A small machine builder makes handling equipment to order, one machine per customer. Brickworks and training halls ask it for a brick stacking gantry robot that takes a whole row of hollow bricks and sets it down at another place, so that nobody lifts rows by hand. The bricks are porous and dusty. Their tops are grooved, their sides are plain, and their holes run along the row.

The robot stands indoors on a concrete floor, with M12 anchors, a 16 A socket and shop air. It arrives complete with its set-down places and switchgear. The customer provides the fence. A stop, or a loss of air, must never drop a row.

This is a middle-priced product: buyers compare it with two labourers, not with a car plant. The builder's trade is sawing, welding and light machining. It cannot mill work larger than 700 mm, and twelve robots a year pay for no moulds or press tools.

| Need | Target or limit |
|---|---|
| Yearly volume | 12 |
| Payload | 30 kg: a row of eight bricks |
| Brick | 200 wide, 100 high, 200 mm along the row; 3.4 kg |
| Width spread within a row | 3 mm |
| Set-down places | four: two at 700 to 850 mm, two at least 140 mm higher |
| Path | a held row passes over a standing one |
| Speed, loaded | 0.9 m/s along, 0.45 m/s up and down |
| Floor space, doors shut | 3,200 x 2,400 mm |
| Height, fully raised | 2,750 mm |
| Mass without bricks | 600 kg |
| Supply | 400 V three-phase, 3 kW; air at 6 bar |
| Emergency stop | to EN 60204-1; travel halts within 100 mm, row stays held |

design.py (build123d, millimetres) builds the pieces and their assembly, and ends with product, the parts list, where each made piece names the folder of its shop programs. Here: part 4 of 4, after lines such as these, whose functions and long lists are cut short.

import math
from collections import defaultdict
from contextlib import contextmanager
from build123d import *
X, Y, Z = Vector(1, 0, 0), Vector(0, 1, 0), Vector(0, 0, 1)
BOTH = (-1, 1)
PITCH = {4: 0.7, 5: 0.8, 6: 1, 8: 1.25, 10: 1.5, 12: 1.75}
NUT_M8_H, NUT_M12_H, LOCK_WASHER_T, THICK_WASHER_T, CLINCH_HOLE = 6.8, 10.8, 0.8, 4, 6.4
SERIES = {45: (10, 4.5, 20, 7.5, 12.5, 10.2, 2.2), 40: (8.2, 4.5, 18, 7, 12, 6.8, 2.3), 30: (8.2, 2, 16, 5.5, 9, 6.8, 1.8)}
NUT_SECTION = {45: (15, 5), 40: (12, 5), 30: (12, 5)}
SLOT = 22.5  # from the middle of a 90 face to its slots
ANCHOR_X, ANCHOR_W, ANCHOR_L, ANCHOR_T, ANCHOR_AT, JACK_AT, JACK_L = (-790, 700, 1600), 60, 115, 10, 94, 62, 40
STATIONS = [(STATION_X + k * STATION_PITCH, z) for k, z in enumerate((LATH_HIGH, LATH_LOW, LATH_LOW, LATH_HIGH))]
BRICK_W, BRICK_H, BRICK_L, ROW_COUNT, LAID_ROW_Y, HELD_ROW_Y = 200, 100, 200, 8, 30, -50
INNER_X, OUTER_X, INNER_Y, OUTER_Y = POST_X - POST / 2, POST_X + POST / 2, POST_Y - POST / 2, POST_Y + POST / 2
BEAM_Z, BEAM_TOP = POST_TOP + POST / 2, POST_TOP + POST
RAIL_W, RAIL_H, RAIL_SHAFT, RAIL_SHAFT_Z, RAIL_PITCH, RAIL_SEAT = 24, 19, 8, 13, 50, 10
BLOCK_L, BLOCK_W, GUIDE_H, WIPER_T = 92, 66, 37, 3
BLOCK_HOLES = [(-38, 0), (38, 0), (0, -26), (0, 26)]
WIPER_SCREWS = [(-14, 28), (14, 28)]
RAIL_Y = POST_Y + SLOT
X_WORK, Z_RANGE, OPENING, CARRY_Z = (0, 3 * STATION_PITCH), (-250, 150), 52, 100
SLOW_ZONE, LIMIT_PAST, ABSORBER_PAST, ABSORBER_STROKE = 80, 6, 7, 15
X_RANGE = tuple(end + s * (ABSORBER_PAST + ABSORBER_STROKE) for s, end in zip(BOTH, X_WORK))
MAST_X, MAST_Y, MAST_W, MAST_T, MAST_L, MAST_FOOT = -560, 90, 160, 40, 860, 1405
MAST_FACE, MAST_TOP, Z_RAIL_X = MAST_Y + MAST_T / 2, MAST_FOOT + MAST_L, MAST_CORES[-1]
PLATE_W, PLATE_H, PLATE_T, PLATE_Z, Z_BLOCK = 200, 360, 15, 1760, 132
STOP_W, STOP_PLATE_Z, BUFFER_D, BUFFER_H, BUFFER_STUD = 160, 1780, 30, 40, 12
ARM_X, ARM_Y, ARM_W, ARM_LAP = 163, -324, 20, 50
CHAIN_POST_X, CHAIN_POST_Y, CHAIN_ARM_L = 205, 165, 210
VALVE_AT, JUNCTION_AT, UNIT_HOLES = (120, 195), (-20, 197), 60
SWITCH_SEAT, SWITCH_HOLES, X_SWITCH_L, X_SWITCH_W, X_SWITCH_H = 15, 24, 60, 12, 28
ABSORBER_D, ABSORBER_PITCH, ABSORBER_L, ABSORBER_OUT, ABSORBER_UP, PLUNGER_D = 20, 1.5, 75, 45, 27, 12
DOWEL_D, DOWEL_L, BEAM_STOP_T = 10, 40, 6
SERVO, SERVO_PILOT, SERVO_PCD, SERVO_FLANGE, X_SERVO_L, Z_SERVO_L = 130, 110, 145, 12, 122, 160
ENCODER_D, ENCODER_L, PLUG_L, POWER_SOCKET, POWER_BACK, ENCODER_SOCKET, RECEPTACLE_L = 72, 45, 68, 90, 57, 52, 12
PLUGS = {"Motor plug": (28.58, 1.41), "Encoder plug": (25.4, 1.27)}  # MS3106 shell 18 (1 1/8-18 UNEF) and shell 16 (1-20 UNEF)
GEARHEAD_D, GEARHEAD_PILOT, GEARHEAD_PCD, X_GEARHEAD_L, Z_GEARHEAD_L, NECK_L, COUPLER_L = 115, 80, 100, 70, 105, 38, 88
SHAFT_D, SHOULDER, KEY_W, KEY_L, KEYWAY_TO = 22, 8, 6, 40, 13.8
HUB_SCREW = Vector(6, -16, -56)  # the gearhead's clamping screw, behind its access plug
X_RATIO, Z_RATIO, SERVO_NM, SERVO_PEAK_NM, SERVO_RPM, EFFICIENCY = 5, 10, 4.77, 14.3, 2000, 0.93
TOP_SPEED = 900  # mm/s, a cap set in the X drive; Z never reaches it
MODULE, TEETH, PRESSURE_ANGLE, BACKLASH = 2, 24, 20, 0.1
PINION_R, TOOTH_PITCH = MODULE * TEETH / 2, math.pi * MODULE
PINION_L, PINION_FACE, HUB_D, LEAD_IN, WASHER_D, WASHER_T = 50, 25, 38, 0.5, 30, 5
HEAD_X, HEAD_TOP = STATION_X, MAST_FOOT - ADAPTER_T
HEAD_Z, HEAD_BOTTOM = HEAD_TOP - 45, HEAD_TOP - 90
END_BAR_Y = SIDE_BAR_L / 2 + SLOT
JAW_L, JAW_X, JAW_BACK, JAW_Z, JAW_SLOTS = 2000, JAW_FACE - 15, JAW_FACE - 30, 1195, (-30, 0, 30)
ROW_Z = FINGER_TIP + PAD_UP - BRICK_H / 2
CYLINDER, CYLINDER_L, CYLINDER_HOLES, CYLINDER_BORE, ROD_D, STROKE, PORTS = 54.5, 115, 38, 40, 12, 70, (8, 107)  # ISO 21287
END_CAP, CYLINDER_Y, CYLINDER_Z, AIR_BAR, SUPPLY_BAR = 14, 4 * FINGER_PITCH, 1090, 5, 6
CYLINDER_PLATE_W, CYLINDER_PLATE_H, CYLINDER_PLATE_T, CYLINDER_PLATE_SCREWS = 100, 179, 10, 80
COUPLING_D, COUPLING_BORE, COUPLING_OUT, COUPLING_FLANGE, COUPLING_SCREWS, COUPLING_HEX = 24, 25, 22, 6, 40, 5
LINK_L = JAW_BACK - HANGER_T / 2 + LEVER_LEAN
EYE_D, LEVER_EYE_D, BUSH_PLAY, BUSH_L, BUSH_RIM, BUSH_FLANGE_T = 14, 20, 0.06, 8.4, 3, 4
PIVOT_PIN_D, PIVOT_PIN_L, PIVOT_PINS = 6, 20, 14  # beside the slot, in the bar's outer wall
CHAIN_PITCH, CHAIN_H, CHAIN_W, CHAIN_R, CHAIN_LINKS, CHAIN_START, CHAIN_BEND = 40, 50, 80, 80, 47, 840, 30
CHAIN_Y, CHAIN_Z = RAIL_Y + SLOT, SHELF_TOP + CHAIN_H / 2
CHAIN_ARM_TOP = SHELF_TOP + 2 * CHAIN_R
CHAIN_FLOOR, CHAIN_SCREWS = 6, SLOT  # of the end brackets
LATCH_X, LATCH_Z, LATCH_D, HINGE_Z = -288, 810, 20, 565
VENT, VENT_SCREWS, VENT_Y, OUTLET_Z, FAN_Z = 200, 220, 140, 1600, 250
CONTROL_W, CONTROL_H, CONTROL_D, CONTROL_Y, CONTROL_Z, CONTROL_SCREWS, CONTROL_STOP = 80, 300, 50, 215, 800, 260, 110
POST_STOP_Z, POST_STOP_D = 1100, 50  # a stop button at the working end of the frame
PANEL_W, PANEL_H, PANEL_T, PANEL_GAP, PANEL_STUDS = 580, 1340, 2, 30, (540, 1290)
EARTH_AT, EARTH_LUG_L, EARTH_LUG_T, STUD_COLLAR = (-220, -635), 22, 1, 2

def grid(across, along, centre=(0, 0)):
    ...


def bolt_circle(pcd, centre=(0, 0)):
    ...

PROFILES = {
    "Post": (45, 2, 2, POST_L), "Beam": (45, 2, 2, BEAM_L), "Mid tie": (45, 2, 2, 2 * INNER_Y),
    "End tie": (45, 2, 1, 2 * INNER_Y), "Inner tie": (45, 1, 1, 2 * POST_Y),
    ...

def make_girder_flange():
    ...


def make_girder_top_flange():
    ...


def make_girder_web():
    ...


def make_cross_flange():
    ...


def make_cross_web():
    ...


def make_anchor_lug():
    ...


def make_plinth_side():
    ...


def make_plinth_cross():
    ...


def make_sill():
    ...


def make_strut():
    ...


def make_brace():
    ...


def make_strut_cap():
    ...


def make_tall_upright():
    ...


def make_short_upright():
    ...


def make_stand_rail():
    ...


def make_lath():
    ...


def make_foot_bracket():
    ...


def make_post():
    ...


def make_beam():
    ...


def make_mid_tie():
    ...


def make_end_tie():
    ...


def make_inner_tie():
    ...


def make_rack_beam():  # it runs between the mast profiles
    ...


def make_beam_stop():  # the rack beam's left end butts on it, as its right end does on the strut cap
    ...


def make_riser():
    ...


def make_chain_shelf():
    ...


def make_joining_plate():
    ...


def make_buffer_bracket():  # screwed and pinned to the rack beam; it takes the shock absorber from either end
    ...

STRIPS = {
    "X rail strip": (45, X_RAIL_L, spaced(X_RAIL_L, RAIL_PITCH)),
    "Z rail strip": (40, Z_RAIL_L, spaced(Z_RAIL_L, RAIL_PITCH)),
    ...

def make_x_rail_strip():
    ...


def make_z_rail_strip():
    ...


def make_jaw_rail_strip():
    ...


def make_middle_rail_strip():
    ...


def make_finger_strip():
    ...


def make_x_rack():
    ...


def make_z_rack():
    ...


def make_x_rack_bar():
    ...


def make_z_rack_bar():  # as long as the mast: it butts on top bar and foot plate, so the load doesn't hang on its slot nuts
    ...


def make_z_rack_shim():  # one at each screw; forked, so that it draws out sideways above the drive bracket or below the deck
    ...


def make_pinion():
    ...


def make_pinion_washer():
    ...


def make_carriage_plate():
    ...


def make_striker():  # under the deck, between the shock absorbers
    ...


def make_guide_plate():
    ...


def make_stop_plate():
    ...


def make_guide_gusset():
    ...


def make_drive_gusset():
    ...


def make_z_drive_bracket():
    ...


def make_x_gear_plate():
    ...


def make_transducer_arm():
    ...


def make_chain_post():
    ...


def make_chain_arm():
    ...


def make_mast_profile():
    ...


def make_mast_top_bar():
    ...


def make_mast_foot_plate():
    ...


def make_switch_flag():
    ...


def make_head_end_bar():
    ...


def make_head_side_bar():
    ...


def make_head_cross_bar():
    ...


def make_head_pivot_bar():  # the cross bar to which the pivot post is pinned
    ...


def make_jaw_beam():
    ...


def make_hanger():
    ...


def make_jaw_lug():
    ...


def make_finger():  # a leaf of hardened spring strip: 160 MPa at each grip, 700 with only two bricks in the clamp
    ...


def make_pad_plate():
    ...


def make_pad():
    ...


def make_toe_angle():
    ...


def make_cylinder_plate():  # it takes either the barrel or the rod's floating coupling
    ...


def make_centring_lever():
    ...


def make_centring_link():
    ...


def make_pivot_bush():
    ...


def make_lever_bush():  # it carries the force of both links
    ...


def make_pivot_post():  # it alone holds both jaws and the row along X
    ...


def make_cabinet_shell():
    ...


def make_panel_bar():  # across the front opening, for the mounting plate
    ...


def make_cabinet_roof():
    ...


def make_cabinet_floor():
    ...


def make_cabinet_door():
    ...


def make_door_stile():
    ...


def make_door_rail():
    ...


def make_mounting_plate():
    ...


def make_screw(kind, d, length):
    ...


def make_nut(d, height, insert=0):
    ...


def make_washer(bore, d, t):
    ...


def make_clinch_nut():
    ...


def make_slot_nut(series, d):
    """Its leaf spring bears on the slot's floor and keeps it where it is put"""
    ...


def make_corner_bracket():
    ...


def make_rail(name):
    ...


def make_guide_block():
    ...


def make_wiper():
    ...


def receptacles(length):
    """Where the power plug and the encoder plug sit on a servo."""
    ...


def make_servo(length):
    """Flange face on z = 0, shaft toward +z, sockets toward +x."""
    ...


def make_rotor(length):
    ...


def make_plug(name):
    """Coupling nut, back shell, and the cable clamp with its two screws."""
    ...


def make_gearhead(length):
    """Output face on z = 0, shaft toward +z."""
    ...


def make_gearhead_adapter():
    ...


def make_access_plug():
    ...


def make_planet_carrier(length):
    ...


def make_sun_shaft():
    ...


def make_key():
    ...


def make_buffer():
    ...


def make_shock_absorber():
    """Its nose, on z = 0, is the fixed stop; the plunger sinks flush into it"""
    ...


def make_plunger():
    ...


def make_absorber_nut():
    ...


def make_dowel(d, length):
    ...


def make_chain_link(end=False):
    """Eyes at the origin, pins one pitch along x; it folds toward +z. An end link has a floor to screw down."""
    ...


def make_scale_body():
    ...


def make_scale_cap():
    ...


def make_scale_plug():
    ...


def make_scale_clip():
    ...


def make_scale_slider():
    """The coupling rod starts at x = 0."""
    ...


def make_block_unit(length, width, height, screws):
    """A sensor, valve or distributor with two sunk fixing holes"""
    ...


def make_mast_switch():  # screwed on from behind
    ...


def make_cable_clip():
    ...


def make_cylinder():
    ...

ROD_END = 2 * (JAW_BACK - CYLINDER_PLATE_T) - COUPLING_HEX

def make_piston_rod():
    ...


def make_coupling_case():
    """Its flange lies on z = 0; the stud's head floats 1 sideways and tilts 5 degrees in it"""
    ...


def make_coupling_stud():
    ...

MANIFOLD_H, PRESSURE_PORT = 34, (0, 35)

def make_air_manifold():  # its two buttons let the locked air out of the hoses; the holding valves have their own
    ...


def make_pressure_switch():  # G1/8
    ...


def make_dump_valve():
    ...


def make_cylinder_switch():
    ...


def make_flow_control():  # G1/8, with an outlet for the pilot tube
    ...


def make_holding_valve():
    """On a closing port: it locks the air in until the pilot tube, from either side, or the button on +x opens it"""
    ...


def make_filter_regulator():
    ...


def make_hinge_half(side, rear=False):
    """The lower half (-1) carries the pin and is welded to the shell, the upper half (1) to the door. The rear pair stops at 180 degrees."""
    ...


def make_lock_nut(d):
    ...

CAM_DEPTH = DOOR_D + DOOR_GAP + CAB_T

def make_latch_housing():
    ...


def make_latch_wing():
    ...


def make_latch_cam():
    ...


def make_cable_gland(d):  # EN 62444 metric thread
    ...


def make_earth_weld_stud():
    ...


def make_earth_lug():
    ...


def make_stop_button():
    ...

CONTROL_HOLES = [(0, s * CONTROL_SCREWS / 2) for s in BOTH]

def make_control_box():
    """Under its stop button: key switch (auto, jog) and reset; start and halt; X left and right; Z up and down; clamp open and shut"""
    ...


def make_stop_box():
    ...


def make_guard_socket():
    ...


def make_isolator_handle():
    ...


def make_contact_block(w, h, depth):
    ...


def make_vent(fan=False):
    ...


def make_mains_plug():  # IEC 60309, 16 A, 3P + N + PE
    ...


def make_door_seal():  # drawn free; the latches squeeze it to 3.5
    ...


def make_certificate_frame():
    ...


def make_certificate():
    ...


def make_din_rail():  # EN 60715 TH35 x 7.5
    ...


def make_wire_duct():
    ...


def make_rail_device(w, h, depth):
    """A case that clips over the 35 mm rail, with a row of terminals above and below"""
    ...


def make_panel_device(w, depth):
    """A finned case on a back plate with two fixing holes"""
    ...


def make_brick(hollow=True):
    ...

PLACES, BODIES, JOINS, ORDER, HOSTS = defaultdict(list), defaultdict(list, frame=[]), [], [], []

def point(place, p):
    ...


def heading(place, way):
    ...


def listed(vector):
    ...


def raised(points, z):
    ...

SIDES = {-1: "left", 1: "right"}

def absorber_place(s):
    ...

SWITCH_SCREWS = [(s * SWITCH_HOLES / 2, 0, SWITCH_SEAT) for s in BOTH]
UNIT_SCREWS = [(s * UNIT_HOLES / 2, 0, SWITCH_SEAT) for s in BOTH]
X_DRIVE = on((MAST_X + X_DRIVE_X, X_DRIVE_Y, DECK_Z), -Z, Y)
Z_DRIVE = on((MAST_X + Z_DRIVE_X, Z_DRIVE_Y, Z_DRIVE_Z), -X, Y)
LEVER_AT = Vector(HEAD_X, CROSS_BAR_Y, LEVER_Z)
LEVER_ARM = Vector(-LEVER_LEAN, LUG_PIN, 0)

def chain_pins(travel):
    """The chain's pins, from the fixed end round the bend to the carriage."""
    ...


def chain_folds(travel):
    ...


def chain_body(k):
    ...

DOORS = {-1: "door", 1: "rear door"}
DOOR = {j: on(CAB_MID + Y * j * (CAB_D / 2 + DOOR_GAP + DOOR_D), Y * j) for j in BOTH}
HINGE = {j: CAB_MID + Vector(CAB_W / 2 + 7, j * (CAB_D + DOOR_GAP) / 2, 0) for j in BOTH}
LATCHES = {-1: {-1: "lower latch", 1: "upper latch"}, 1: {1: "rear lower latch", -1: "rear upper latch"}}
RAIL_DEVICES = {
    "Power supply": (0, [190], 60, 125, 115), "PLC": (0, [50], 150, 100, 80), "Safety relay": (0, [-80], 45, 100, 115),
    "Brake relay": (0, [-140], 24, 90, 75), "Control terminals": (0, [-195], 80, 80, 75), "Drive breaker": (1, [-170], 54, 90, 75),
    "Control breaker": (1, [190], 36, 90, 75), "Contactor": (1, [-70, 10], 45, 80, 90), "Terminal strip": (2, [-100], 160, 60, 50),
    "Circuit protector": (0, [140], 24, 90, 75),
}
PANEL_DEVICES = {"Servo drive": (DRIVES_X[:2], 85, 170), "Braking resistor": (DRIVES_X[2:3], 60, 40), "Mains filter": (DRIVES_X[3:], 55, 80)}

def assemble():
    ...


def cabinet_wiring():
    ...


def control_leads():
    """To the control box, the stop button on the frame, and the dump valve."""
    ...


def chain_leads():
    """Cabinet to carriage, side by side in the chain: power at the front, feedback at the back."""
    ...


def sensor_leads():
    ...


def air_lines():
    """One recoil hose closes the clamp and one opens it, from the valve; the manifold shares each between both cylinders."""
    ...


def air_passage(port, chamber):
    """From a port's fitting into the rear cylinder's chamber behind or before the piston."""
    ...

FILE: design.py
# Motion

def joints():
    pins = chain_pins(0)
    tree = [
        {"name": "x", "type": "slide", "on": "frame", "moves": "carriage", "at": [MAST_X, -RAIL_Y, BEAM_TOP + RAIL_SHAFT_Z], "axis": X, "range": X_RANGE},
        # The whole descent is free only over the low stations, with the clamp empty
        {"name": "z", "type": "slide", "on": "carriage", "moves": "mast", "at": [MAST_X, -MAST_FACE - RAIL_SHAFT_Z, PLATE_Z], "axis": Z, "range": Z_RANGE},
        {"name": "lever", "type": "hinge", "on": "mast", "moves": "lever", "at": LEVER_AT, "axis": Z},
        # The held row ends both ranges at 0; empty, the clamp closes 18 further
        {"name": "right jaw", "type": "slide", "on": "mast", "moves": "right jaw", "at": [HEAD_X + JAW_X, -END_BAR_Y, HEAD_BOTTOM - RAIL_SHAFT_Z],
         "axis": X, "range": [0, OPENING / 2]},
        # The left jaw runs on the head's rails too; its joint is the cylinders' stroke, counted from the right jaw
        {"name": "clamp", "type": "slide", "on": "right jaw", "moves": "left jaw", "at": [HEAD_X, -CYLINDER_Y, CYLINDER_Z], "axis": -X, "range": [0, OPENING]},
    ]
    tree += [{"name": f"{side} link", "type": "hinge", "on": "lever", "moves": f"{side} link", "at": LEVER_AT + LEVER_ARM * s - Z * BUSH_L / 2, "axis": Z}
             for s, side in SIDES.items()]
    for axis, place in (("x", X_DRIVE), ("z", Z_DRIVE)):
        tree += [{"name": f"{axis} {part}", "type": "hinge", "on": "carriage", "moves": f"{axis} {part}", "at": place.position, "axis": listed(heading(place, Z))}
                 for part in ("pinion", "rotor")]
    tree += [{"name": f"chain {k}", "type": "hinge", "on": chain_body(k - 1), "moves": chain_body(k), "at": pins[k], "axis": Y,
              "range": [round(-fold, 2), round(CHAIN_BEND - fold, 2)], "limp": True} for k, fold in chain_folds(0).items()]
    # Each plunger is pushed out again by its absorber's own spring
    tree += [{"name": f"{side} plunger", "type": "slide", "on": "frame", "moves": f"{side} plunger", "at": absorber_place(s).position, "axis": X * s,
              "range": [0, ABSORBER_STROKE]} for s, side in SIDES.items()]
    for j, door in DOORS.items():
        tree.append({"name": door, "type": "hinge", "on": "frame", "moves": door, "at": HINGE[j] - Z * HINGE_Z, "axis": Z * -j, "range": [0, DOOR_SWING[j]],
                     "after": {side: 90 for side in LATCHES[j].values()}, "lifts_off": True})
        # Each latch keeps its setting by its own sprung detent
        tree += [{"name": side, "type": "hinge", "on": door, "moves": side, "at": point(DOOR[j], (LATCH_X, s * LATCH_Z, 0)), "axis": Y * j * s, "range": [0, 90],
                  "holds_by": [f"Latch housing-{k}", f"Latch wing-{k}"]} for k, (s, side) in enumerate(LATCHES[j].items(), 2 + j)]
    return tree


DOOR_SWING = {-1: 30.8, 1: 180}  # the front door meets the brace, but only covers the back of the mounting plate


def rack_drive(axis, ratio, brake):
    newtons = ratio * EFFICIENCY * 1000 / PINION_R
    return {"joint": axis.lower(), "by": [f"{axis} servo-1", f"{axis} rotor-1"], "rated": round(SERVO_NM * newtons), "peak": round(SERVO_PEAK_NM * newtons),
            "speed": min(TOP_SPEED, round(SERVO_RPM / 60 / ratio * TEETH * TOOTH_PITCH, -1)), "brake": brake}


def clamp_newtons(bar):
    """Both cylinders, pulling."""
    return round(2 * bar / 10 * math.pi * (CYLINDER_BORE ** 2 - ROD_D ** 2) / 4)


def traverse(start, end):
    rest, stride = chain_folds(0), int(math.copysign(CHAIN_PITCH / 2, end - start))
    return [{"move": {"x": x, **{f"chain {k}": fold - rest[k] for k, fold in chain_folds(x).items()}}, "seconds": 0.04, "steady": True}
            for x in range(start + stride, end + stride, stride)]


def show():
    def move(seconds, **to):
        return {"move": to, "seconds": seconds}

    def carry(start, end):
        (x0, _), (x1, laths) = STATIONS[start], STATIONS[end]
        return [move(0.7, z=CARRY_Z), *traverse(x0 - HEAD_X, x1 - HEAD_X), move(0.8, z=laths - ROW_Z), move(0.5, clamp=OPENING)]

    return [*carry(0, 1), move(0.5, clamp=0), *carry(1, 3)]


# Bill of materials

ORANGE, BLACK, BEIGE, ANODISED = "#e8481c paint", "#1c1c1f paint", "#d6cbb8 paint", "aluminium"
S235, EXTRUDED, ALLOY = "mild steel S235", "aluminium 6063-T6", "aluminium 6061-T6"
MADE = [
    (S235, BLACK, ["Girder flange", "Girder top flange", "Girder web", "Cross flange", "Cross web", "Plinth side", "Plinth cross", "Sill", "Strut", "Brace",
                   "Strut cap", "Tall upright", "Short upright", "Stand rail", "Foot bracket", "Joining plate", "Switch flag", "Anchor lug"]),
    (S235, "steel", ["Lath", *STRIPS]),
    (S235, "zinc steel", ["Pad plate", "Centring lever", "Centring link", "Pivot post", "Beam stop"]),
    (S235, "blackened steel", ["Pinion washer"]),
    (S235, ORANGE, ["Toe angle"]),
    ("spring steel", ORANGE, ["Finger"]),
    (EXTRUDED, ANODISED, list(PROFILES)),
    (ALLOY, ANODISED, ["X rack bar", "Z rack bar", "Mast foot plate", "Buffer bracket"]),
    (ALLOY, ORANGE, ["Carriage plate", "Guide plate", "Stop plate", "Guide gusset", "Drive gusset", "Z drive bracket", "X gear plate", "Transducer arm",
                     "Striker", "Hanger", "Jaw lug", "Cylinder plate"]),
    ("steel C45", "steel", ["X rack", "Z rack"]),
    ("case-hardening steel 16MnCr5", "blackened steel", ["Pinion"]),
    ("phosphor bronze", "bronze", ["Pivot bush", "Lever bush"]),
    ("foam", "black rubber", ["Pad"]),
    ("steel DC01", BEIGE, ["Cabinet shell", "Cabinet roof", "Cabinet floor", "Cabinet door"]),
    (S235, BEIGE, ["Door stile", "Door rail", "Panel bar"]),
    ("stainless steel 304", "steel", ["Z rack shim"]),
    ("galvanised steel DX51D", "zinc steel", ["Mounting plate"]),
]
STANDARDS = {"Cap screw": ("ISO4762", "blackened steel"), "Button screw": ("ISO7380", "zinc steel"), "Sunk screw": ("ISO10642", "brass"), "Hex bolt": ("ISO4017", "zinc steel")}
SCREW_FINISHES = dict.fromkeys(("Button screw M4x8", "Button screw M5x10", "Button screw M6x20"), "blackened steel") | {"Cap screw M8x25": "brass"}


def threads(mouths, way, d, depth, pitch=None, male=False):
    return [{"male": male, "d": d, "pitch": pitch or PITCH[d], "from": listed(Vector(p)), "to": listed(Vector(p) + way * depth)} for p in mouths]


def bought(name, finish, material, grams, *tapped):
    return {"bought": name, "finish": finish, "material": material, "grams": grams, **({"threads": sum(tapped, [])} if tapped else {})}


def pieces():
    origin, plastic, grey = [(0, 0, 0)], "black plastic", "light grey plastic"
    block, chain = "roller guide block size 25", "energy chain 42 x 66, pitch 40, R80"
    scale, cylinder = "linear position transducer 1250 mm with ball coupling, 24 V", "compact air cylinder ISO 21287 40 x 70 with reed switch"
    latch, hinge, picture = "quarter-turn wing latch with detent", "weld-on lift-off hinge 80", "picture frame A4"
    stop, isolator, rear_hinge = "emergency stop button, 2 NC, 24 V", "mains isolator switch 3-pole 400 V 25 A", hinge + " with stop at 180 degrees"
    absorber, coupling = "hydraulic safety shock absorber M20 x 1.5, stroke 15, 150 J", "floating rod coupling M8 with flange"
    table = {name: {"folder": name.lower().replace(" ", "_"), "material": material, "finish": finish} for material, finish, names in MADE for name in names}
    for name in PLACES:
        kind, _, size = name.rpartition(" ")
        if kind in STANDARDS:
            table[name] = {"bought": f"{STANDARDS[kind][0]} {size}", "finish": SCREW_FINISHES.get(name, STANDARDS[kind][1])}
        elif kind.startswith("Slot nut"):
            series = int(kind[-2:])
            table[name] = bought(f"T-slot nut {size} with leaf spring, {series} series", "zinc steel", "steel", round(series / 3),
                                 threads([(0, 0, -1)], -Z, int(size[1:]), SERIES[series][1] + NUT_SECTION[series][1] - 1))
    for d in (12, 20):
        table[f"Cable gland M{d}"] = bought(f"cable gland M{d} x 1.5", grey, "PA6", d / 2, threads(origin, -Z, d, 9, 1.5, True))
        table[f"Lock nut M{d}"] = bought(f"lock nut M{d} x 1.5", "zinc steel", "steel", d / 2, threads(origin, -Z, d, 5, 1.5))
    for name in ("X rail", "Z rail", "Jaw rail", "Middle rail"):
        series, length, _ = STRIPS[name + " strip"]
        table[name] = bought(f"linear guide rail size 25 with hardened shafts, for {series} series slots, {length} long", ANODISED, "steel", round(1.7 * length))
    for (name, (d, pitch)), kind in zip(PLUGS.items(), ("shell 18, 4 power and 2 brake pins, 500 V 13 A", "shell 16, 8 signal pins")):
        table[name] = bought(f"keyed circular plug MS3106, {kind}", "zinc steel", "aluminium", 70, threads([(0, 0, 2)], Z, d, RECEPTACLE_L - 2, pitch))
    for axis, ratio, length, grams, extra in (("X", X_RATIO, X_SERVO_L, 5600, ""), ("Z", Z_RATIO, Z_SERVO_L, 7000, " and 24 V 10 Nm brake")):
        servo, gearhead = f"AC servo motor 400 V 1 kW 2000 rpm, 130 flange, with absolute multi-turn encoder{extra}", f"planetary gearbox size 115, ratio {ratio}"
        table |= {
            f"{axis} servo": bought(servo, BLACK, "aluminium", grams,
                                    *[threads([at], X, PLUGS[plug][0], RECEPTACLE_L, PLUGS[plug][1], True) for plug, at in receptacles(length)]),
            f"{axis} rotor": bought(servo, "steel", "steel", 1400),
            f"{axis} gearhead": bought(gearhead, "#b5a583 paint", "steel", 1400 + 120 * ratio, threads(bolt_circle(GEARHEAD_PCD), -Z, 8, 18)),
            f"Gearhead adapter {axis}": bought(gearhead, BLACK, "aluminium", 1700, threads(raised(bolt_circle(SERVO_PCD), -COUPLER_L), Z, 8, 18),
                                               threads([(SERVO / 2, HUB_SCREW.Y, HUB_SCREW.Z)], -X, 14, 10, 1.5)),
            f"{axis} planet carrier": bought(gearhead, "steel", "steel", 900 + 130 * ratio, threads([(0, 0, SHOULDER + PINION_L - 1)], -Z, 8, 19)),
            f"{axis} sun shaft": bought(gearhead, "steel", "steel", 500, threads([(-1, HUB_SCREW.Y, HUB_SCREW.Z)], -X, 5, 12)),
        }
    return table | {
        "Nyloc nut M10": {"bought": "ISO7040 M10"}, "Nyloc nut M5": {"bought": "ISO7040 M5"}, "Nut M8": {"bought": "ISO4032 M8"},
        "Jack screw": {"bought": f"ISO4017 M12x{JACK_L}"}, "Nut M12": {"bought": "ISO4032 M12"}, "Dowel": {"bought": f"ISO2338 {DOWEL_D}x{DOWEL_L}"},
        "Pivot dowel": {"bought": f"ISO2338 {PIVOT_PIN_D}x{PIVOT_PIN_L}"},
        "Clinch nut": {"bought": "CLINCH M5"}, "Thick washer": bought("washer DIN 7349 8.4", "zinc steel", "steel", 9),
        "Standoff": bought("hexagon standoff M8 x 30", "zinc steel", "steel", 22, threads(origin, Z, 8, PANEL_GAP)),
        "Earth stud": {"bought": "ISO4017 M8x25"}, "Lock washer": bought("serrated lock washer DIN 6798 A8", "zinc steel", "steel", 1),
        "Earth weld stud": bought("earthing weld stud M8 x 12 with collar", "copper", S235, 7, threads([(0, 0, STUD_COLLAR)], Z, 8, 12, male=True)),
        "Cable clip": bought("screw-down cable clip for four leads", plastic, "PA6", 3),
        "Earth lug": bought("ring cable lug M8, 4 mm2", "zinc steel", "copper", 3),
        "Corner bracket": bought("die-cast corner bracket, 45 series", ANODISED, "aluminium", 55),
        "Black corner bracket": bought("die-cast corner bracket, 45 series, black", BLACK, "aluminium", 55),
        "Access plug": bought("screw plug M14 x 1.5", "zinc steel", "steel", 6, threads(origin, -Z, 14, 5, 1.5, True)),
        "Key": bought("parallel key DIN 6885 A 6 x 6 x 40", "steel", "steel", 11),
        "Guide block": bought(block, ANODISED, "steel", 420, threads(raised(BLOCK_HOLES, GUIDE_H), -Z, 6, 14),
                              *[threads([(s * BLOCK_L / 2, y, z) for y, z in WIPER_SCREWS], X * -s, 4, 8) for s in BOTH]),
        "Block wiper": bought("end wiper for guide block size 25", plastic, "PA6", 5),
        "Shock absorber": bought(absorber, "blackened steel", "steel", 130, threads(origin, -Z, ABSORBER_D, ABSORBER_L, ABSORBER_PITCH, True)),
        "Absorber plunger": bought(absorber, "chrome", "steel", 25),
        "Absorber nut": bought("thin nut M20 x 1.5", "blackened steel", "steel", 9, threads(origin, Z, ABSORBER_D, 6, ABSORBER_PITCH)),
        "Buffer": bought("polyurethane buffer 30 x 40, 80 Shore A, 36 J, on a steel base with M6 stud", "black rubber", "rubber", 50,
                         threads(origin, -Z, 6, BUFFER_STUD, male=True)),
        "Chain link": bought(chain, "#2a2827 plastic", "PA6-GF30", 42), "Chain end": bought(chain, "#2a2827 plastic", "PA6-GF30", 42),
        "Transducer body": bought(scale, "zinc steel", "aluminium", 1300), "Transducer cap": bought(scale, "#f04a28 plastic", "PA6", 20),
        "Transducer plug": bought(scale, plastic, "PA6", 25), "Transducer clip": bought(scale, plastic, "PA6", 10),
        "Transducer slider": bought(scale, "#f04a28 plastic", "PA6", 60, threads([(0, 0, -ARM_Y - OUTER_Y)], X, 5, 13)),
        "Proximity switch": bought("slim inductive proximity switch 24 V PNP, all metals at 4 mm", plastic, "PBT-GF30", 30),
        "Mast switch": bought("inductive proximity switch 24 V PNP, 8 mm, rear inserts", plastic, "PBT-GF30", 45, threads(raised(SWITCH_SCREWS, 0), Z, 5, 15)),
        "Row sensor": bought("photoelectric sensor 24 V PNP, 400 mm", plastic, "PBT-GF30", 40),
        "Clamp valve": bought("5/3 solenoid valve G1/4, centre exhausted, with piloted check valves, 24 V 3 W", "#30384a paint", "aluminium", 320),
        "Junction box": bought("sensor junction box 8 x M12, 24 V", plastic, "PA6", 200),
        "Sensor box": bought("sensor junction box 4 x M8, 24 V", plastic, "PA6", 70),
        "Air manifold": bought("double tee air manifold with two bleed buttons, 8 mm push-in", "#30384a paint", "aluminium", 170,
                               threads([(*PRESSURE_PORT, MANIFOLD_H)], -Z, 9.7, 7, 0.907)),
        "Pressure switch": bought("pressure switch G1/8, 10 bar, 24 V PNP", plastic, "brass", 45, threads(origin, -Z, 9.7, 6, 0.907, True)),
        "Dump valve": bought("3/2 safety dump and soft-start valve G1/4 with silencer, 10 bar, 24 V 3 W", "dark grey paint", "aluminium", 400,
                             threads(raised(UNIT_SCREWS, 0), Z, 5, 12)),
        "Coupling case": bought(coupling, "zinc steel", "steel", 95),
        "Coupling stud": bought(coupling, "zinc steel", "steel", 30, threads([(0, 0, -CYLINDER_PLATE_T - COUPLING_HEX)], -Z, 8, 12, male=True)),
        "Cylinder": bought(cylinder, ANODISED, "aluminium", 480, threads(grid(CYLINDER_HOLES, CYLINDER_HOLES), Z, 6, 16),
                           threads([(0, CYLINDER / 2, z) for z in PORTS], -Y, 9.7, 7, 0.907)),
        "Piston rod": bought(cylinder, "chrome", "steel", 140, threads([(0, 0, ROD_END)], -Z, 8, 16)),
        "Cylinder switch": bought(cylinder, plastic, "PA6", 5),
        "Flow control": bought("one-way flow control fitting G1/8, 8 mm push-in, with 4 mm pilot outlet", "zinc steel", "brass", 24, threads(origin, -Z, 9.7, 6, 0.907, True)),
        "Holding valve": bought("one-way flow control with piloted check valve and bleed button, G1/8, 8 mm push-in, 4 mm pilot port", "zinc steel", "brass", 40,
                                threads(origin, -Z, 9.7, 6, 0.907, True)),
        "Filter regulator": bought("air filter regulator G1/4 with gauge and venting shut-off, 10 bar", "dark grey paint", "aluminium", 450, threads(raised(UNIT_SCREWS, 0), Z, 5, 12)),
        "Hinge pin half": bought(hinge, BEIGE, S235, 50), "Hinge socket half": bought(hinge, BEIGE, S235, 40),
        "Rear hinge pin half": bought(rear_hinge, BEIGE, S235, 65), "Rear hinge socket half": bought(rear_hinge, BEIGE, S235, 40),
        "Latch housing": bought(latch, "chrome", "zinc", 40, threads(origin, -Z, LATCH_D, CAM_DEPTH - 0.1, 1.5, True)),
        "Latch wing": bought(latch, BLACK, "zinc", 45, threads([(0, 0, -CAM_DEPTH - 2.5)], Z, 5, 12)),
        "Latch cam": bought("ramped cam for quarter-turn latch, 60 long", "zinc steel", "steel", 28),
        "Stop button": bought(stop, "red plastic", "PA6", 35, threads(origin, -Z, 22, 10, 1.5, True)),
        "Stop contacts": bought(stop, plastic, "PA6", 40, threads(origin, -Z, 22, 11, 1.5)),
        "Stop box": bought("surface box with 2 NC contacts for a stop button, 24 V", "yellow plastic", "PC", 120, threads([(0, 0, POST_STOP_D)], -Z, 22, 11, 1.5)),
        "Control box": bought("push-button station with key switch, nine buttons and 2 NC contacts for a stop button, 24 V", grey, "PC", 700,
                              threads([(0, CONTROL_STOP, CONTROL_D)], -Z, 22, 11, 1.5), threads(CONTROL_HOLES, Z, 5, 12)),
        "Guard socket": bought("panel socket M12, 8 poles, 24 V", "chrome", "brass", 15, threads(origin, -Z, 12, 14, 1.5, True)),
        "Isolator handle": bought(isolator, "red plastic", "PA6", 60, threads(origin, -Z, 22, 10, 1.5, True)),
        "Isolator": bought(isolator, plastic, "PA6", 170, threads(origin, -Z, 22, 11, 1.5)),
        "Outlet filter": bought("cabinet outlet filter 200", "dark grey plastic", "ABS", 350, threads(grid(VENT_SCREWS, VENT_SCREWS), Z, 5, 12)),
        "Filter fan": bought("cabinet filter fan 24 V 12 W", "dark grey plastic", "ABS", 900, threads(grid(VENT_SCREWS, VENT_SCREWS), Z, 5, 12)),
        "Mains plug": bought("mains plug IEC 60309 400 V 16 A", "red plastic", "PA6", 170),
        "Door seal": bought("self-adhesive EPDM foam seal 12 x 5", "black rubber", "foam", 150),
        "Certificate frame": bought(picture, "#251a16 paint", "PS", 300), "Certificate": bought(picture, "white plastic", "acrylic", 150),
        "DIN rail": bought("DIN rail TH35 x 7.5", "zinc steel", "steel", 170), "Wire duct": bought("slotted wiring duct 60 x 40", "grey plastic", "PVC", 190),
        "Power supply": bought("power supply 400 V to 24 V 10 A", grey, "aluminium", 800),
        "Circuit protector": bought("electronic circuit breaker 24 V, 4 channels of 2 A", grey, "PC-ABS V0", 120),
        "PLC": bought("PLC 24 V, 24 inputs, 16 outputs, analogue input, 2 pulse axes, RS-485", "dark grey plastic", "PC-ABS V0", 450),
        "Safety relay": bought("two-channel safety relay 24 V with instant and delayed contacts and monitored reset", "yellow plastic", "PC-ABS V0", 300),
        "Control terminals": bought("two-tier terminal blocks 1.5 mm2, 24 V", "grey plastic", "PA6 V0", 150),
        "Brake relay": bought("brake relay 24 V 6 A", grey, "PC-ABS V0", 70),
        "Drive breaker": bought("circuit breaker 3-pole 400 V C16", "white plastic", "PC-ABS V0", 350),
        "Control breaker": bought("circuit breaker 2-pole 400 V C2", "white plastic", "PC-ABS V0", 230),
        "Contactor": bought("contactor 3-pole 400 V 18 A with mirror contact, coil 24 V", grey, "PC-ABS V0", 480),
        "Terminal strip": bought("terminal blocks 4 mm2 with earth terminals, 800 V 32 A", "grey plastic", "PA6 V0", 300),
        "Servo drive": bought("servo drive 400 V 1 kW, 3.5 A, 10 A peak, with safe torque off, dynamic brake, 24 V logic supply and 40 W braking resistor", "dark grey plastic", "PC-ABS V0", 2000),
        "Braking resistor": bought("braking resistor 80 ohm 200 W", ANODISED, "aluminium", 550),
        "Mains filter": bought("mains filter 3-phase 400 V 16 A", "zinc steel", "steel", 800),
        "Brick": bought("hollow clay brick 200 x 100 x 200", "#e3d2ab paint", "ceramic", 3400) | {"prop": True},
        "Grey block": bought("lightweight block 200 x 100 x 200", "#8f8f88 paint", "ceramic", 3400) | {"prop": True},
    }


def copies(name, shape):
    return [place * shape for place in PLACES[name]]


if __name__ == "__main__":
    assemble()
    assembly = Compound(children=[
        *copies("Girder flange", make_girder_flange()),  # Girder flange
        *copies("Cross flange", make_cross_flange()),  # Cross flange
        *copies("Girder web", make_girder_web()),  # Girder web
        *copies("Cross web", make_cross_web()),  # Cross web
        *copies("Anchor lug", make_anchor_lug()),  # Anchor lug
        *copies("Girder top flange", make_girder_top_flange()),  # Girder top flange
        *copies("Plinth side", make_plinth_side()),  # Plinth side
        *copies("Plinth cross", make_plinth_cross()),  # Plinth cross
        *copies("Sill", make_sill()),  # Sill
        *copies("Strut", make_strut()),  # Strut
        *copies("Brace", make_brace()),  # Brace
        *copies("Strut cap", make_strut_cap()),  # Strut cap
        *copies("Earth weld stud", make_earth_weld_stud()),  # Earth weld stud
        *copies("Earth lug", make_earth_lug()),  # Earth lug
        *copies("Lock washer", make_washer(8.4, 15, LOCK_WASHER_T)),  # Lock washer
        *copies("Nut M8", make_nut(8, NUT_M8_H)),  # Nut M8
        *copies("Tall upright", make_tall_upright()),  # Tall upright
        *copies("Short upright", make_short_upright()),  # Short upright
        *copies("Stand rail", make_stand_rail()),  # Stand rail
        *copies("Lath", make_lath()),  # Lath
        *copies("Nut M12", make_nut(12, NUT_M12_H)),  # Nut M12
        *copies("Jack screw", make_screw("Hex bolt", 12, JACK_L)),  # Jack screw
        *copies("Post", make_post()),  # Post
        *copies("Foot bracket", make_foot_bracket()),  # Foot bracket
        *copies("Nyloc nut M10", make_nut(10, 8.4, insert=3)),  # Nyloc nut M10
        *copies("Mid tie", make_mid_tie()),  # Mid tie
        *copies("Corner bracket", make_corner_bracket()),  # Corner bracket
        *copies("Black corner bracket", make_corner_bracket()),  # Black corner bracket
        *copies("End tie", make_end_tie()),  # End tie
        *copies("Beam", make_beam()),  # Beam
        *copies("Joining plate", make_joining_plate()),  # Joining plate
        *copies("Inner tie", make_inner_tie()),  # Inner tie
        *copies("Rack beam", make_rack_beam()),  # Rack beam
        *copies("Thick washer", make_washer(8.4, 21, THICK_WASHER_T)),  # Thick washer
        *copies("Beam stop", make_beam_stop()),  # Beam stop
        *copies("Stop box", make_stop_box()),  # Stop box
        *copies("X rail strip", make_x_rail_strip()),  # X rail strip
        *copies("X rail", make_rail("X rail")),  # X rail
        *copies("X rack bar", make_x_rack_bar()),  # X rack bar
        *copies("X rack", make_x_rack()),  # X rack
        *copies("Buffer bracket", make_buffer_bracket()),  # Buffer bracket
        *copies("Dowel", make_dowel(DOWEL_D, DOWEL_L)),  # Dowel
        *copies("Shock absorber", make_shock_absorber()),  # Shock absorber
        *copies("Absorber plunger", make_plunger()),  # Absorber plunger
        *copies("Absorber nut", make_absorber_nut()),  # Absorber nut
        *copies("Buffer", make_buffer()),  # Buffer
        *copies("Proximity switch", make_block_unit(X_SWITCH_L, X_SWITCH_W, X_SWITCH_H, 2 * SLOT)),  # Proximity switch
        *copies("Cable clip", make_cable_clip()),  # Cable clip
        *copies("Transducer body", make_scale_body()),  # Transducer body
        *copies("Transducer cap", make_scale_cap()),  # Transducer cap
        *copies("Transducer plug", make_scale_plug()),  # Transducer plug
        *copies("Transducer clip", make_scale_clip()),  # Transducer clip
        *copies("Transducer slider", make_scale_slider()),  # Transducer slider

        *copies("Guide block", make_guide_block()),  # Guide block
        *copies("Block wiper", make_wiper()),  # Block wiper
        *copies("Carriage plate", make_carriage_plate()),  # Carriage plate
        *copies("Striker", make_striker()),  # Striker
        *copies("Guide plate", make_guide_plate()),  # Guide plate
        *copies("Stop plate", make_stop_plate()),  # Stop plate
        *copies("Guide gusset", make_guide_gusset()),  # Guide gusset
        *copies("Z drive bracket", make_z_drive_bracket()),  # Z drive bracket
        *copies("Drive gusset", make_drive_gusset()),  # Drive gusset
        *copies("Transducer arm", make_transducer_arm()),  # Transducer arm
        *copies("X gear plate", make_x_gear_plate()),  # X gear plate
        *copies("X gearhead", make_gearhead(X_GEARHEAD_L)),  # X gearhead
        *copies("Gearhead adapter X", make_gearhead_adapter()),  # Gearhead adapter X
        *copies("X planet carrier", make_planet_carrier(X_GEARHEAD_L)),  # X planet carrier
        *copies("X sun shaft", make_sun_shaft()),  # X sun shaft
        *copies("Key", make_key()),  # Key
        *copies("X servo", make_servo(X_SERVO_L)),  # X servo
        *copies("X rotor", make_rotor(X_SERVO_L)),  # X rotor
        *copies("Access plug", make_access_plug()),  # Access plug
        *copies("Motor plug", make_plug("Motor plug")),  # Motor plug
        *copies("Encoder plug", make_plug("Encoder plug")),  # Encoder plug
        *copies("Z gearhead", make_gearhead(Z_GEARHEAD_L)),  # Z gearhead
        *copies("Gearhead adapter Z", make_gearhead_adapter()),  # Gearhead adapter Z
        *copies("Z planet carrier", make_planet_carrier(Z_GEARHEAD_L)),  # Z planet carrier
        *copies("Z sun shaft", make_sun_shaft()),  # Z sun shaft
        *copies("Z servo", make_servo(Z_SERVO_L)),  # Z servo
        *copies("Z rotor", make_rotor(Z_SERVO_L)),  # Z rotor
        *copies("Mast switch", make_mast_switch()),  # Mast switch
        *copies("Clamp valve", make_block_unit(96, 26, 36, UNIT_HOLES)),  # Clamp valve
        *copies("Junction box", make_block_unit(110, 50, 30, UNIT_HOLES)),  # Junction box
        *copies("Pinion", make_pinion()),  # Pinion
        *copies("Pinion washer", make_pinion_washer()),  # Pinion washer
        *copies("Mast profile", make_mast_profile()),  # Mast profile
        *copies("Z rack shim", make_z_rack_shim()),  # Z rack shim
        *copies("Z rack bar", make_z_rack_bar()),  # Z rack bar
        *copies("Z rack", make_z_rack()),  # Z rack
        *copies("Switch flag", make_switch_flag()),  # Switch flag
        *copies("Mast top bar", make_mast_top_bar()),  # Mast top bar
        *copies("Z rail strip", make_z_rail_strip()),  # Z rail strip
        *copies("Z rail", make_rail("Z rail")),  # Z rail
        *copies("Mast foot plate", make_mast_foot_plate()),  # Mast foot plate
        *copies("Head side bar", make_head_side_bar()),  # Head side bar
        *copies("Head cross bar", make_head_cross_bar()),  # Head cross bar
        *copies("Head pivot bar", make_head_pivot_bar()),  # Head pivot bar
        *copies("Head end bar", make_head_end_bar()),  # Head end bar
        *copies("Jaw rail strip", make_jaw_rail_strip()),  # Jaw rail strip
        *copies("Jaw rail", make_rail("Jaw rail")),  # Jaw rail
        *copies("Middle rail strip", make_middle_rail_strip()),  # Middle rail strip
        *copies("Middle rail", make_rail("Middle rail")),  # Middle rail
        *copies("Row sensor", make_block_unit(40, 20, 32, SWITCH_HOLES)),  # Row sensor
        *copies("Jaw beam", make_jaw_beam()),  # Jaw beam
        *copies("Finger strip", make_finger_strip()),  # Finger strip
        *copies("Hanger", make_hanger()),  # Hanger
        *copies("Jaw lug", make_jaw_lug()),  # Jaw lug
        *copies("Finger", make_finger()),  # Finger
        *copies("Pad plate", make_pad_plate()),  # Pad plate
        *copies("Pad", make_pad()),  # Pad
        *copies("Toe angle", make_toe_angle()),  # Toe angle
        *copies("Nyloc nut M5", make_nut(5, 4.7, insert=1.5)),  # Nyloc nut M5
        *copies("Cylinder", make_cylinder()),  # Cylinder
        *copies("Piston rod", make_piston_rod()),  # Piston rod
        *copies("Cylinder switch", make_cylinder_switch()),  # Cylinder switch
        *copies("Flow control", make_flow_control()),  # Flow control
        *copies("Holding valve", make_holding_valve()),  # Holding valve
        *copies("Cylinder plate", make_cylinder_plate()),  # Cylinder plate
        *copies("Coupling case", make_coupling_case()),  # Coupling case
        *copies("Coupling stud", make_coupling_stud()),  # Coupling stud
        *copies("Pivot post", make_pivot_post()),  # Pivot post
        *copies("Pivot dowel", make_dowel(PIVOT_PIN_D, PIVOT_PIN_L)),  # Pivot dowel
        *copies("Centring lever", make_centring_lever()),  # Centring lever
        *copies("Lever bush", make_lever_bush()),  # Lever bush
        *copies("Pivot bush", make_pivot_bush()),  # Pivot bush
        *copies("Centring link", make_centring_link()),  # Centring link
        *copies("Air manifold", make_air_manifold()),  # Air manifold
        *copies("Sensor box", make_block_unit(44, 44, 24, SWITCH_HOLES)),  # Sensor box
        *copies("Pressure switch", make_pressure_switch()),  # Pressure switch
        *copies("Chain post", make_chain_post()),  # Chain post
        *copies("Chain arm", make_chain_arm()),  # Chain arm
        *copies("Riser", make_riser()),  # Riser
        *copies("Chain shelf", make_chain_shelf()),  # Chain shelf
        *copies("Chain end", make_chain_link(end=True)),  # Chain end
        *copies("Chain link", make_chain_link()),  # Chain link
        *copies("Cabinet shell", make_cabinet_shell()),  # Cabinet shell
        *copies("Cabinet floor", make_cabinet_floor()),  # Cabinet floor
        *copies("Cabinet roof", make_cabinet_roof()),  # Cabinet roof
        *copies("Panel bar", make_panel_bar()),  # Panel bar
        *copies("Hinge pin half", make_hinge_half(-1)),  # Hinge pin half
        *copies("Rear hinge pin half", make_hinge_half(-1, rear=True)),  # Rear hinge pin half
        *copies("Standoff", make_nut(8, PANEL_GAP)),  # Standoff
        *copies("Mounting plate", make_mounting_plate()),  # Mounting plate
        *copies("Clinch nut", make_clinch_nut()),  # Clinch nut
        *copies("DIN rail", make_din_rail()),  # DIN rail
        *copies("Wire duct", make_wire_duct()),  # Wire duct
        *copies("Earth stud", make_screw("Hex bolt", 8, 25)),  # Earth stud
        *copies("Power supply", make_rail_device(*RAIL_DEVICES["Power supply"][2:])),  # Power supply
        *copies("PLC", make_rail_device(*RAIL_DEVICES["PLC"][2:])),  # PLC
        *copies("Safety relay", make_rail_device(*RAIL_DEVICES["Safety relay"][2:])),  # Safety relay
        *copies("Brake relay", make_rail_device(*RAIL_DEVICES["Brake relay"][2:])),  # Brake relay
        *copies("Control terminals", make_rail_device(*RAIL_DEVICES["Control terminals"][2:])),  # Control terminals
        *copies("Drive breaker", make_rail_device(*RAIL_DEVICES["Drive breaker"][2:])),  # Drive breaker
        *copies("Control breaker", make_rail_device(*RAIL_DEVICES["Control breaker"][2:])),  # Control breaker
        *copies("Contactor", make_rail_device(*RAIL_DEVICES["Contactor"][2:])),  # Contactor
        *copies("Terminal strip", make_rail_device(*RAIL_DEVICES["Terminal strip"][2:])),  # Terminal strip
        *copies("Circuit protector", make_rail_device(*RAIL_DEVICES["Circuit protector"][2:])),  # Circuit protector
        *copies("Servo drive", make_panel_device(*PANEL_DEVICES["Servo drive"][1:])),  # Servo drive
        *copies("Braking resistor", make_panel_device(*PANEL_DEVICES["Braking resistor"][1:])),  # Braking resistor
        *copies("Mains filter", make_panel_device(*PANEL_DEVICES["Mains filter"][1:])),  # Mains filter
        *copies("Outlet filter", make_vent()),  # Outlet filter
        *copies("Filter fan", make_vent(fan=True)),  # Filter fan
        *copies("Cable gland M20", make_cable_gland(20)),  # Cable gland M20
        *copies("Lock nut M20", make_lock_nut(20)),  # Lock nut M20
        *copies("Cable gland M12", make_cable_gland(12)),  # Cable gland M12
        *copies("Lock nut M12", make_lock_nut(12)),  # Lock nut M12
        *copies("Guard socket", make_guard_socket()),  # Guard socket
        *copies("Stop button", make_stop_button()),  # Stop button
        *copies("Stop contacts", make_contact_block(32, 44, 46)),  # Stop contacts
        *copies("Isolator handle", make_isolator_handle()),  # Isolator handle
        *copies("Isolator", make_contact_block(55, 70, 66)),  # Isolator
        *copies("Filter regulator", make_filter_regulator()),  # Filter regulator
        *copies("Dump valve", make_dump_valve()),  # Dump valve
        *copies("Control box", make_control_box()),  # Control box
        *copies("Mains plug", make_mains_plug()),  # Mains plug
        *copies("Cabinet door", make_cabinet_door()),  # Cabinet door
        *copies("Hinge socket half", make_hinge_half(1)),  # Hinge socket half
        *copies("Rear hinge socket half", make_hinge_half(1, rear=True)),  # Rear hinge socket half
        *copies("Door stile", make_door_stile()),  # Door stile
        *copies("Door rail", make_door_rail()),  # Door rail
        *copies("Door seal", make_door_seal()),  # Door seal
        *copies("Certificate frame", make_certificate_frame()),  # Certificate frame
        *copies("Certificate", make_certificate()),  # Certificate
        *copies("Latch housing", make_latch_housing()),  # Latch housing
        *copies("Latch wing", make_latch_wing()),  # Latch wing
        *copies("Latch cam", make_latch_cam()),  # Latch cam
        *copies("Brick", make_brick()),  # Brick
        *copies("Grey block", make_brick(hollow=False)),  # Grey block
        *copies("Button screw M4x8", make_screw("Button screw", 4, 8)),  # Button screw M4x8
        *copies("Button screw M5x10", make_screw("Button screw", 5, 10)),  # Button screw M5x10
        *copies("Button screw M5x12", make_screw("Button screw", 5, 12)),  # Button screw M5x12
        *copies("Button screw M5x14", make_screw("Button screw", 5, 14)),  # Button screw M5x14
        *copies("Button screw M5x8", make_screw("Button screw", 5, 8)),  # Button screw M5x8
        *copies("Button screw M6x12", make_screw("Button screw", 6, 12)),  # Button screw M6x12
        *copies("Button screw M6x18", make_screw("Button screw", 6, 18)),  # Button screw M6x18
        *copies("Button screw M6x20", make_screw("Button screw", 6, 20)),  # Button screw M6x20
        *copies("Button screw M8x12", make_screw("Button screw", 8, 12)),  # Button screw M8x12
        *copies("Button screw M8x16", make_screw("Button screw", 8, 16)),  # Button screw M8x16
        *copies("Button screw M8x20", make_screw("Button screw", 8, 20)),  # Button screw M8x20
        *copies("Cap screw M12x45", make_screw("Cap screw", 12, 45)),  # Cap screw M12x45
        *copies("Cap screw M5x16", make_screw("Cap screw", 5, 16)),  # Cap screw M5x16
        *copies("Cap screw M5x20", make_screw("Cap screw", 5, 20)),  # Cap screw M5x20
        *copies("Cap screw M5x25", make_screw("Cap screw", 5, 25)),  # Cap screw M5x25
        *copies("Cap screw M6x16", make_screw("Cap screw", 6, 16)),  # Cap screw M6x16
        *copies("Cap screw M6x20", make_screw("Cap screw", 6, 20)),  # Cap screw M6x20
        *copies("Cap screw M6x25", make_screw("Cap screw", 6, 25)),  # Cap screw M6x25
        *copies("Cap screw M8x20", make_screw("Cap screw", 8, 20)),  # Cap screw M8x20
        *copies("Cap screw M8x25", make_screw("Cap screw", 8, 25)),  # Cap screw M8x25
        *copies("Cap screw M8x60", make_screw("Cap screw", 8, 60)),  # Cap screw M8x60
        *copies("Cap screw M8x65", make_screw("Cap screw", 8, 65)),  # Cap screw M8x65
        *copies("Hex bolt M10x30", make_screw("Hex bolt", 10, 30)),  # Hex bolt M10x30
        *copies("Hex bolt M8x30", make_screw("Hex bolt", 8, 30)),  # Hex bolt M8x30
        *copies("Hex bolt M8x35", make_screw("Hex bolt", 8, 35)),  # Hex bolt M8x35
        *copies("Slot nut 30 M6", make_slot_nut(30, 6)),  # Slot nut 30 M6
        *copies("Slot nut 40 M6", make_slot_nut(40, 6)),  # Slot nut 40 M6
        *copies("Slot nut 40 M8", make_slot_nut(40, 8)),  # Slot nut 40 M8
        *copies("Slot nut 45 M5", make_slot_nut(45, 5)),  # Slot nut 45 M5
        *copies("Slot nut 45 M6", make_slot_nut(45, 6)),  # Slot nut 45 M6
        *copies("Slot nut 45 M8", make_slot_nut(45, 8)),  # Slot nut 45 M8
        *copies("Sunk screw M6x16", make_screw("Sunk screw", 6, 16)),  # Sunk screw M6x16
        *copies("Sunk screw M6x20", make_screw("Sunk screw", 6, 20)),  # Sunk screw M6x20
        *copies("Sunk screw M6x35", make_screw("Sunk screw", 6, 35)),  # Sunk screw M6x35
        *copies("Sunk screw M8x20", make_screw("Sunk screw", 8, 20)),  # Sunk screw M8x20
        *copies("Sunk screw M8x35", make_screw("Sunk screw", 8, 35)),  # Sunk screw M8x35
    ])

    product = {
        "name": "Brick stacking gantry robot",
        "yearly": 12,
        "pieces": pieces(),
        "bodies": BODIES,
        "joins": JOINS,
        "joints": joints(),
        "stops": [
            {"joint": "x", "at": X_RANGE[0], "between": ["Striker-1", "Shock absorber-1"]},
            {"joint": "x", "at": X_RANGE[1], "between": ["Striker-1", "Shock absorber-2"]},
            {"joint": "door", "at": DOOR_SWING[-1], "between": ["Cabinet door-1", "Brace-1"]},
            {"joint": "rear door", "at": DOOR_SWING[1], "between": ["Cabinet door-2", "Rear hinge pin half-1"]},
        ],
        "followers": [{"joint": f"{side} plunger", "between": [f"Absorber plunger-{k}", "Striker-1"], "toward": -1} for k, side in enumerate(SIDES.values(), 1)],
        "loops": [
            *[{"between": [f"{side} link", f"{side} jaw"], "at": LEVER_AT + (LEVER_ARM + X * LINK_L) * s - Z * BUSH_L / 2, "axis": Z} for s, side in SIDES.items()],
            *[{"between": [chain_body(CHAIN_LINKS), "carriage"], "at": [MAST_X + CHAIN_POST_X, CHAIN_Y + s * CHAIN_SCREWS, CHAIN_ARM_TOP + z], "axis": Z}
              for s, z in zip(BOTH, (0, CHAIN_FLOOR))],
        ],
        "couples": [
            {"follows": "x pinion", "drive": "x", "ratio": -math.degrees(1 / PINION_R), "between": ["Pinion-1", "X rack-1"]},
            {"follows": "z pinion", "drive": "z", "ratio": -math.degrees(1 / PINION_R), "between": ["Pinion-2", "Z rack-1"]},
            {"follows": "x rotor", "drive": "x pinion", "ratio": X_RATIO, "between": ["X sun shaft-1", "X planet carrier-1"], "unit": True},
            {"follows": "z rotor", "drive": "z pinion", "ratio": Z_RATIO, "between": ["Z sun shaft-1", "Z planet carrier-1"], "unit": True},
        ],
        "drives": [
            rack_drive("X", X_RATIO, False),
            rack_drive("Z", Z_RATIO, True),
            {"joint": "clamp", "by": ["Cylinder-1", "Piston rod-1"], "rated": clamp_newtons(AIR_BAR), "peak": clamp_newtons(SUPPLY_BAR), "speed": 120},
        ],
        "tools": [{"on": "Mast foot plate-1", "at": [HEAD_X, 0, ROW_Z + BRICK_H / 2], "payload_kg": 30}],
        # 400 V, 3 phases, 16 A: plug, terminals, isolator, C16 breaker, two contactors in series, filter, both servo drives (3.5 A, 10 A peak each).
        # 24 V, 10 A: C2 breaker and power supply, ahead of the contactors, then by 2 x 1.5 mm2 (6) the circuit protector. Its four 2 A channels feed
        # PLC and sensors (5); safety relay, contactor coils and valves (5); the Z brake (0.8 A), through the safety relay by the same cable;
        # and the fan and the logic of both drives (4), which so keep their positions through every stop.
        # Air, 6 bar: filter regulator (5 bar), dump valve, tube in the chain, clamp valve, two recoil hoses, manifold, holding valves, both cylinders.
        # X and Z motors: their drives, by 4 x 1.5 mm2 cables (10) in the chain. Encoders: 5 V from their drives, by cables (7) in the chain;
        # they are absolute, and the PLC reads them from the drives by RS-485 (6), so that neither axis is homed.
        # Z brake: brake relay, switched by the Z drive and fed through the safety relay, by a 2 x 0.75 mm2 cable (5) in the chain.
        # Carriage: signal cable (8) from the control terminals to the junction box. Z limit switches: Z drive. Clamp valve: PLC outputs, fed through
        # the safety relay. Cylinder switches, row sensor and pressure switch: PLC inputs, by the spiral cable (5); no row is lifted under 4.5 bar.
        # X limit switches (4): X drive. X slow-down switches (4) and transducer (6): PLC inputs. Fan: circuit protector (4).
        # Control box (9): key switch, start, halt, jog and clamp buttons to the PLC, stop and reset to the safety relay. Reset starts nothing.
        # Three stop buttons (control box, left post, cabinet) and the guard socket: two channels each to the safety relay (5), a category 1 stop.
        # At once it tells the PLC and both drives (4), which brake at 8 m/s2 (X in 51 mm and 0.11 s), and drops dump valve (5) and clamp valve,
        # whose check valves stop the jaws and keep the row gripped. After 0.3 s it takes the torque off and drops the Z brake and both contactors,
        # whose mirror contacts it watches (4). If the mains fail, each drive's dynamic brake shorts its motor's windings.
        # The gantry has no guard of its own: it runs only with the site's fence or light curtain plugged into the guard socket.
        # Earth: from the terminals, one green wire (4) each to mounting plate, shell, both doors, base and post; the motors by their cables.
        "cables": cabinet_wiring() + control_leads() + chain_leads() + sensor_leads() + air_lines(),
        "order": ORDER,
        # Each buffer bracket is screwed down first; its two dowel holes are then reamed through bracket and beam at once, so both dowels share the load, up to 9.3 kN.
        # The pivot post is reamed with its bar in the same way
        "tolerances": {"together": [["Buffer bracket", "Rack beam"], ["Pivot post", "Head pivot bar"]]},
        "show": show(),
        "spec": {
            "grams": 465000,
            "volts": 400,
            "watts": 3000,
            "flows": [air_passage(PORTS[0], END_CAP + 4), air_passage(PORTS[1], CYLINDER_L - END_CAP - 4)],
        },
    }
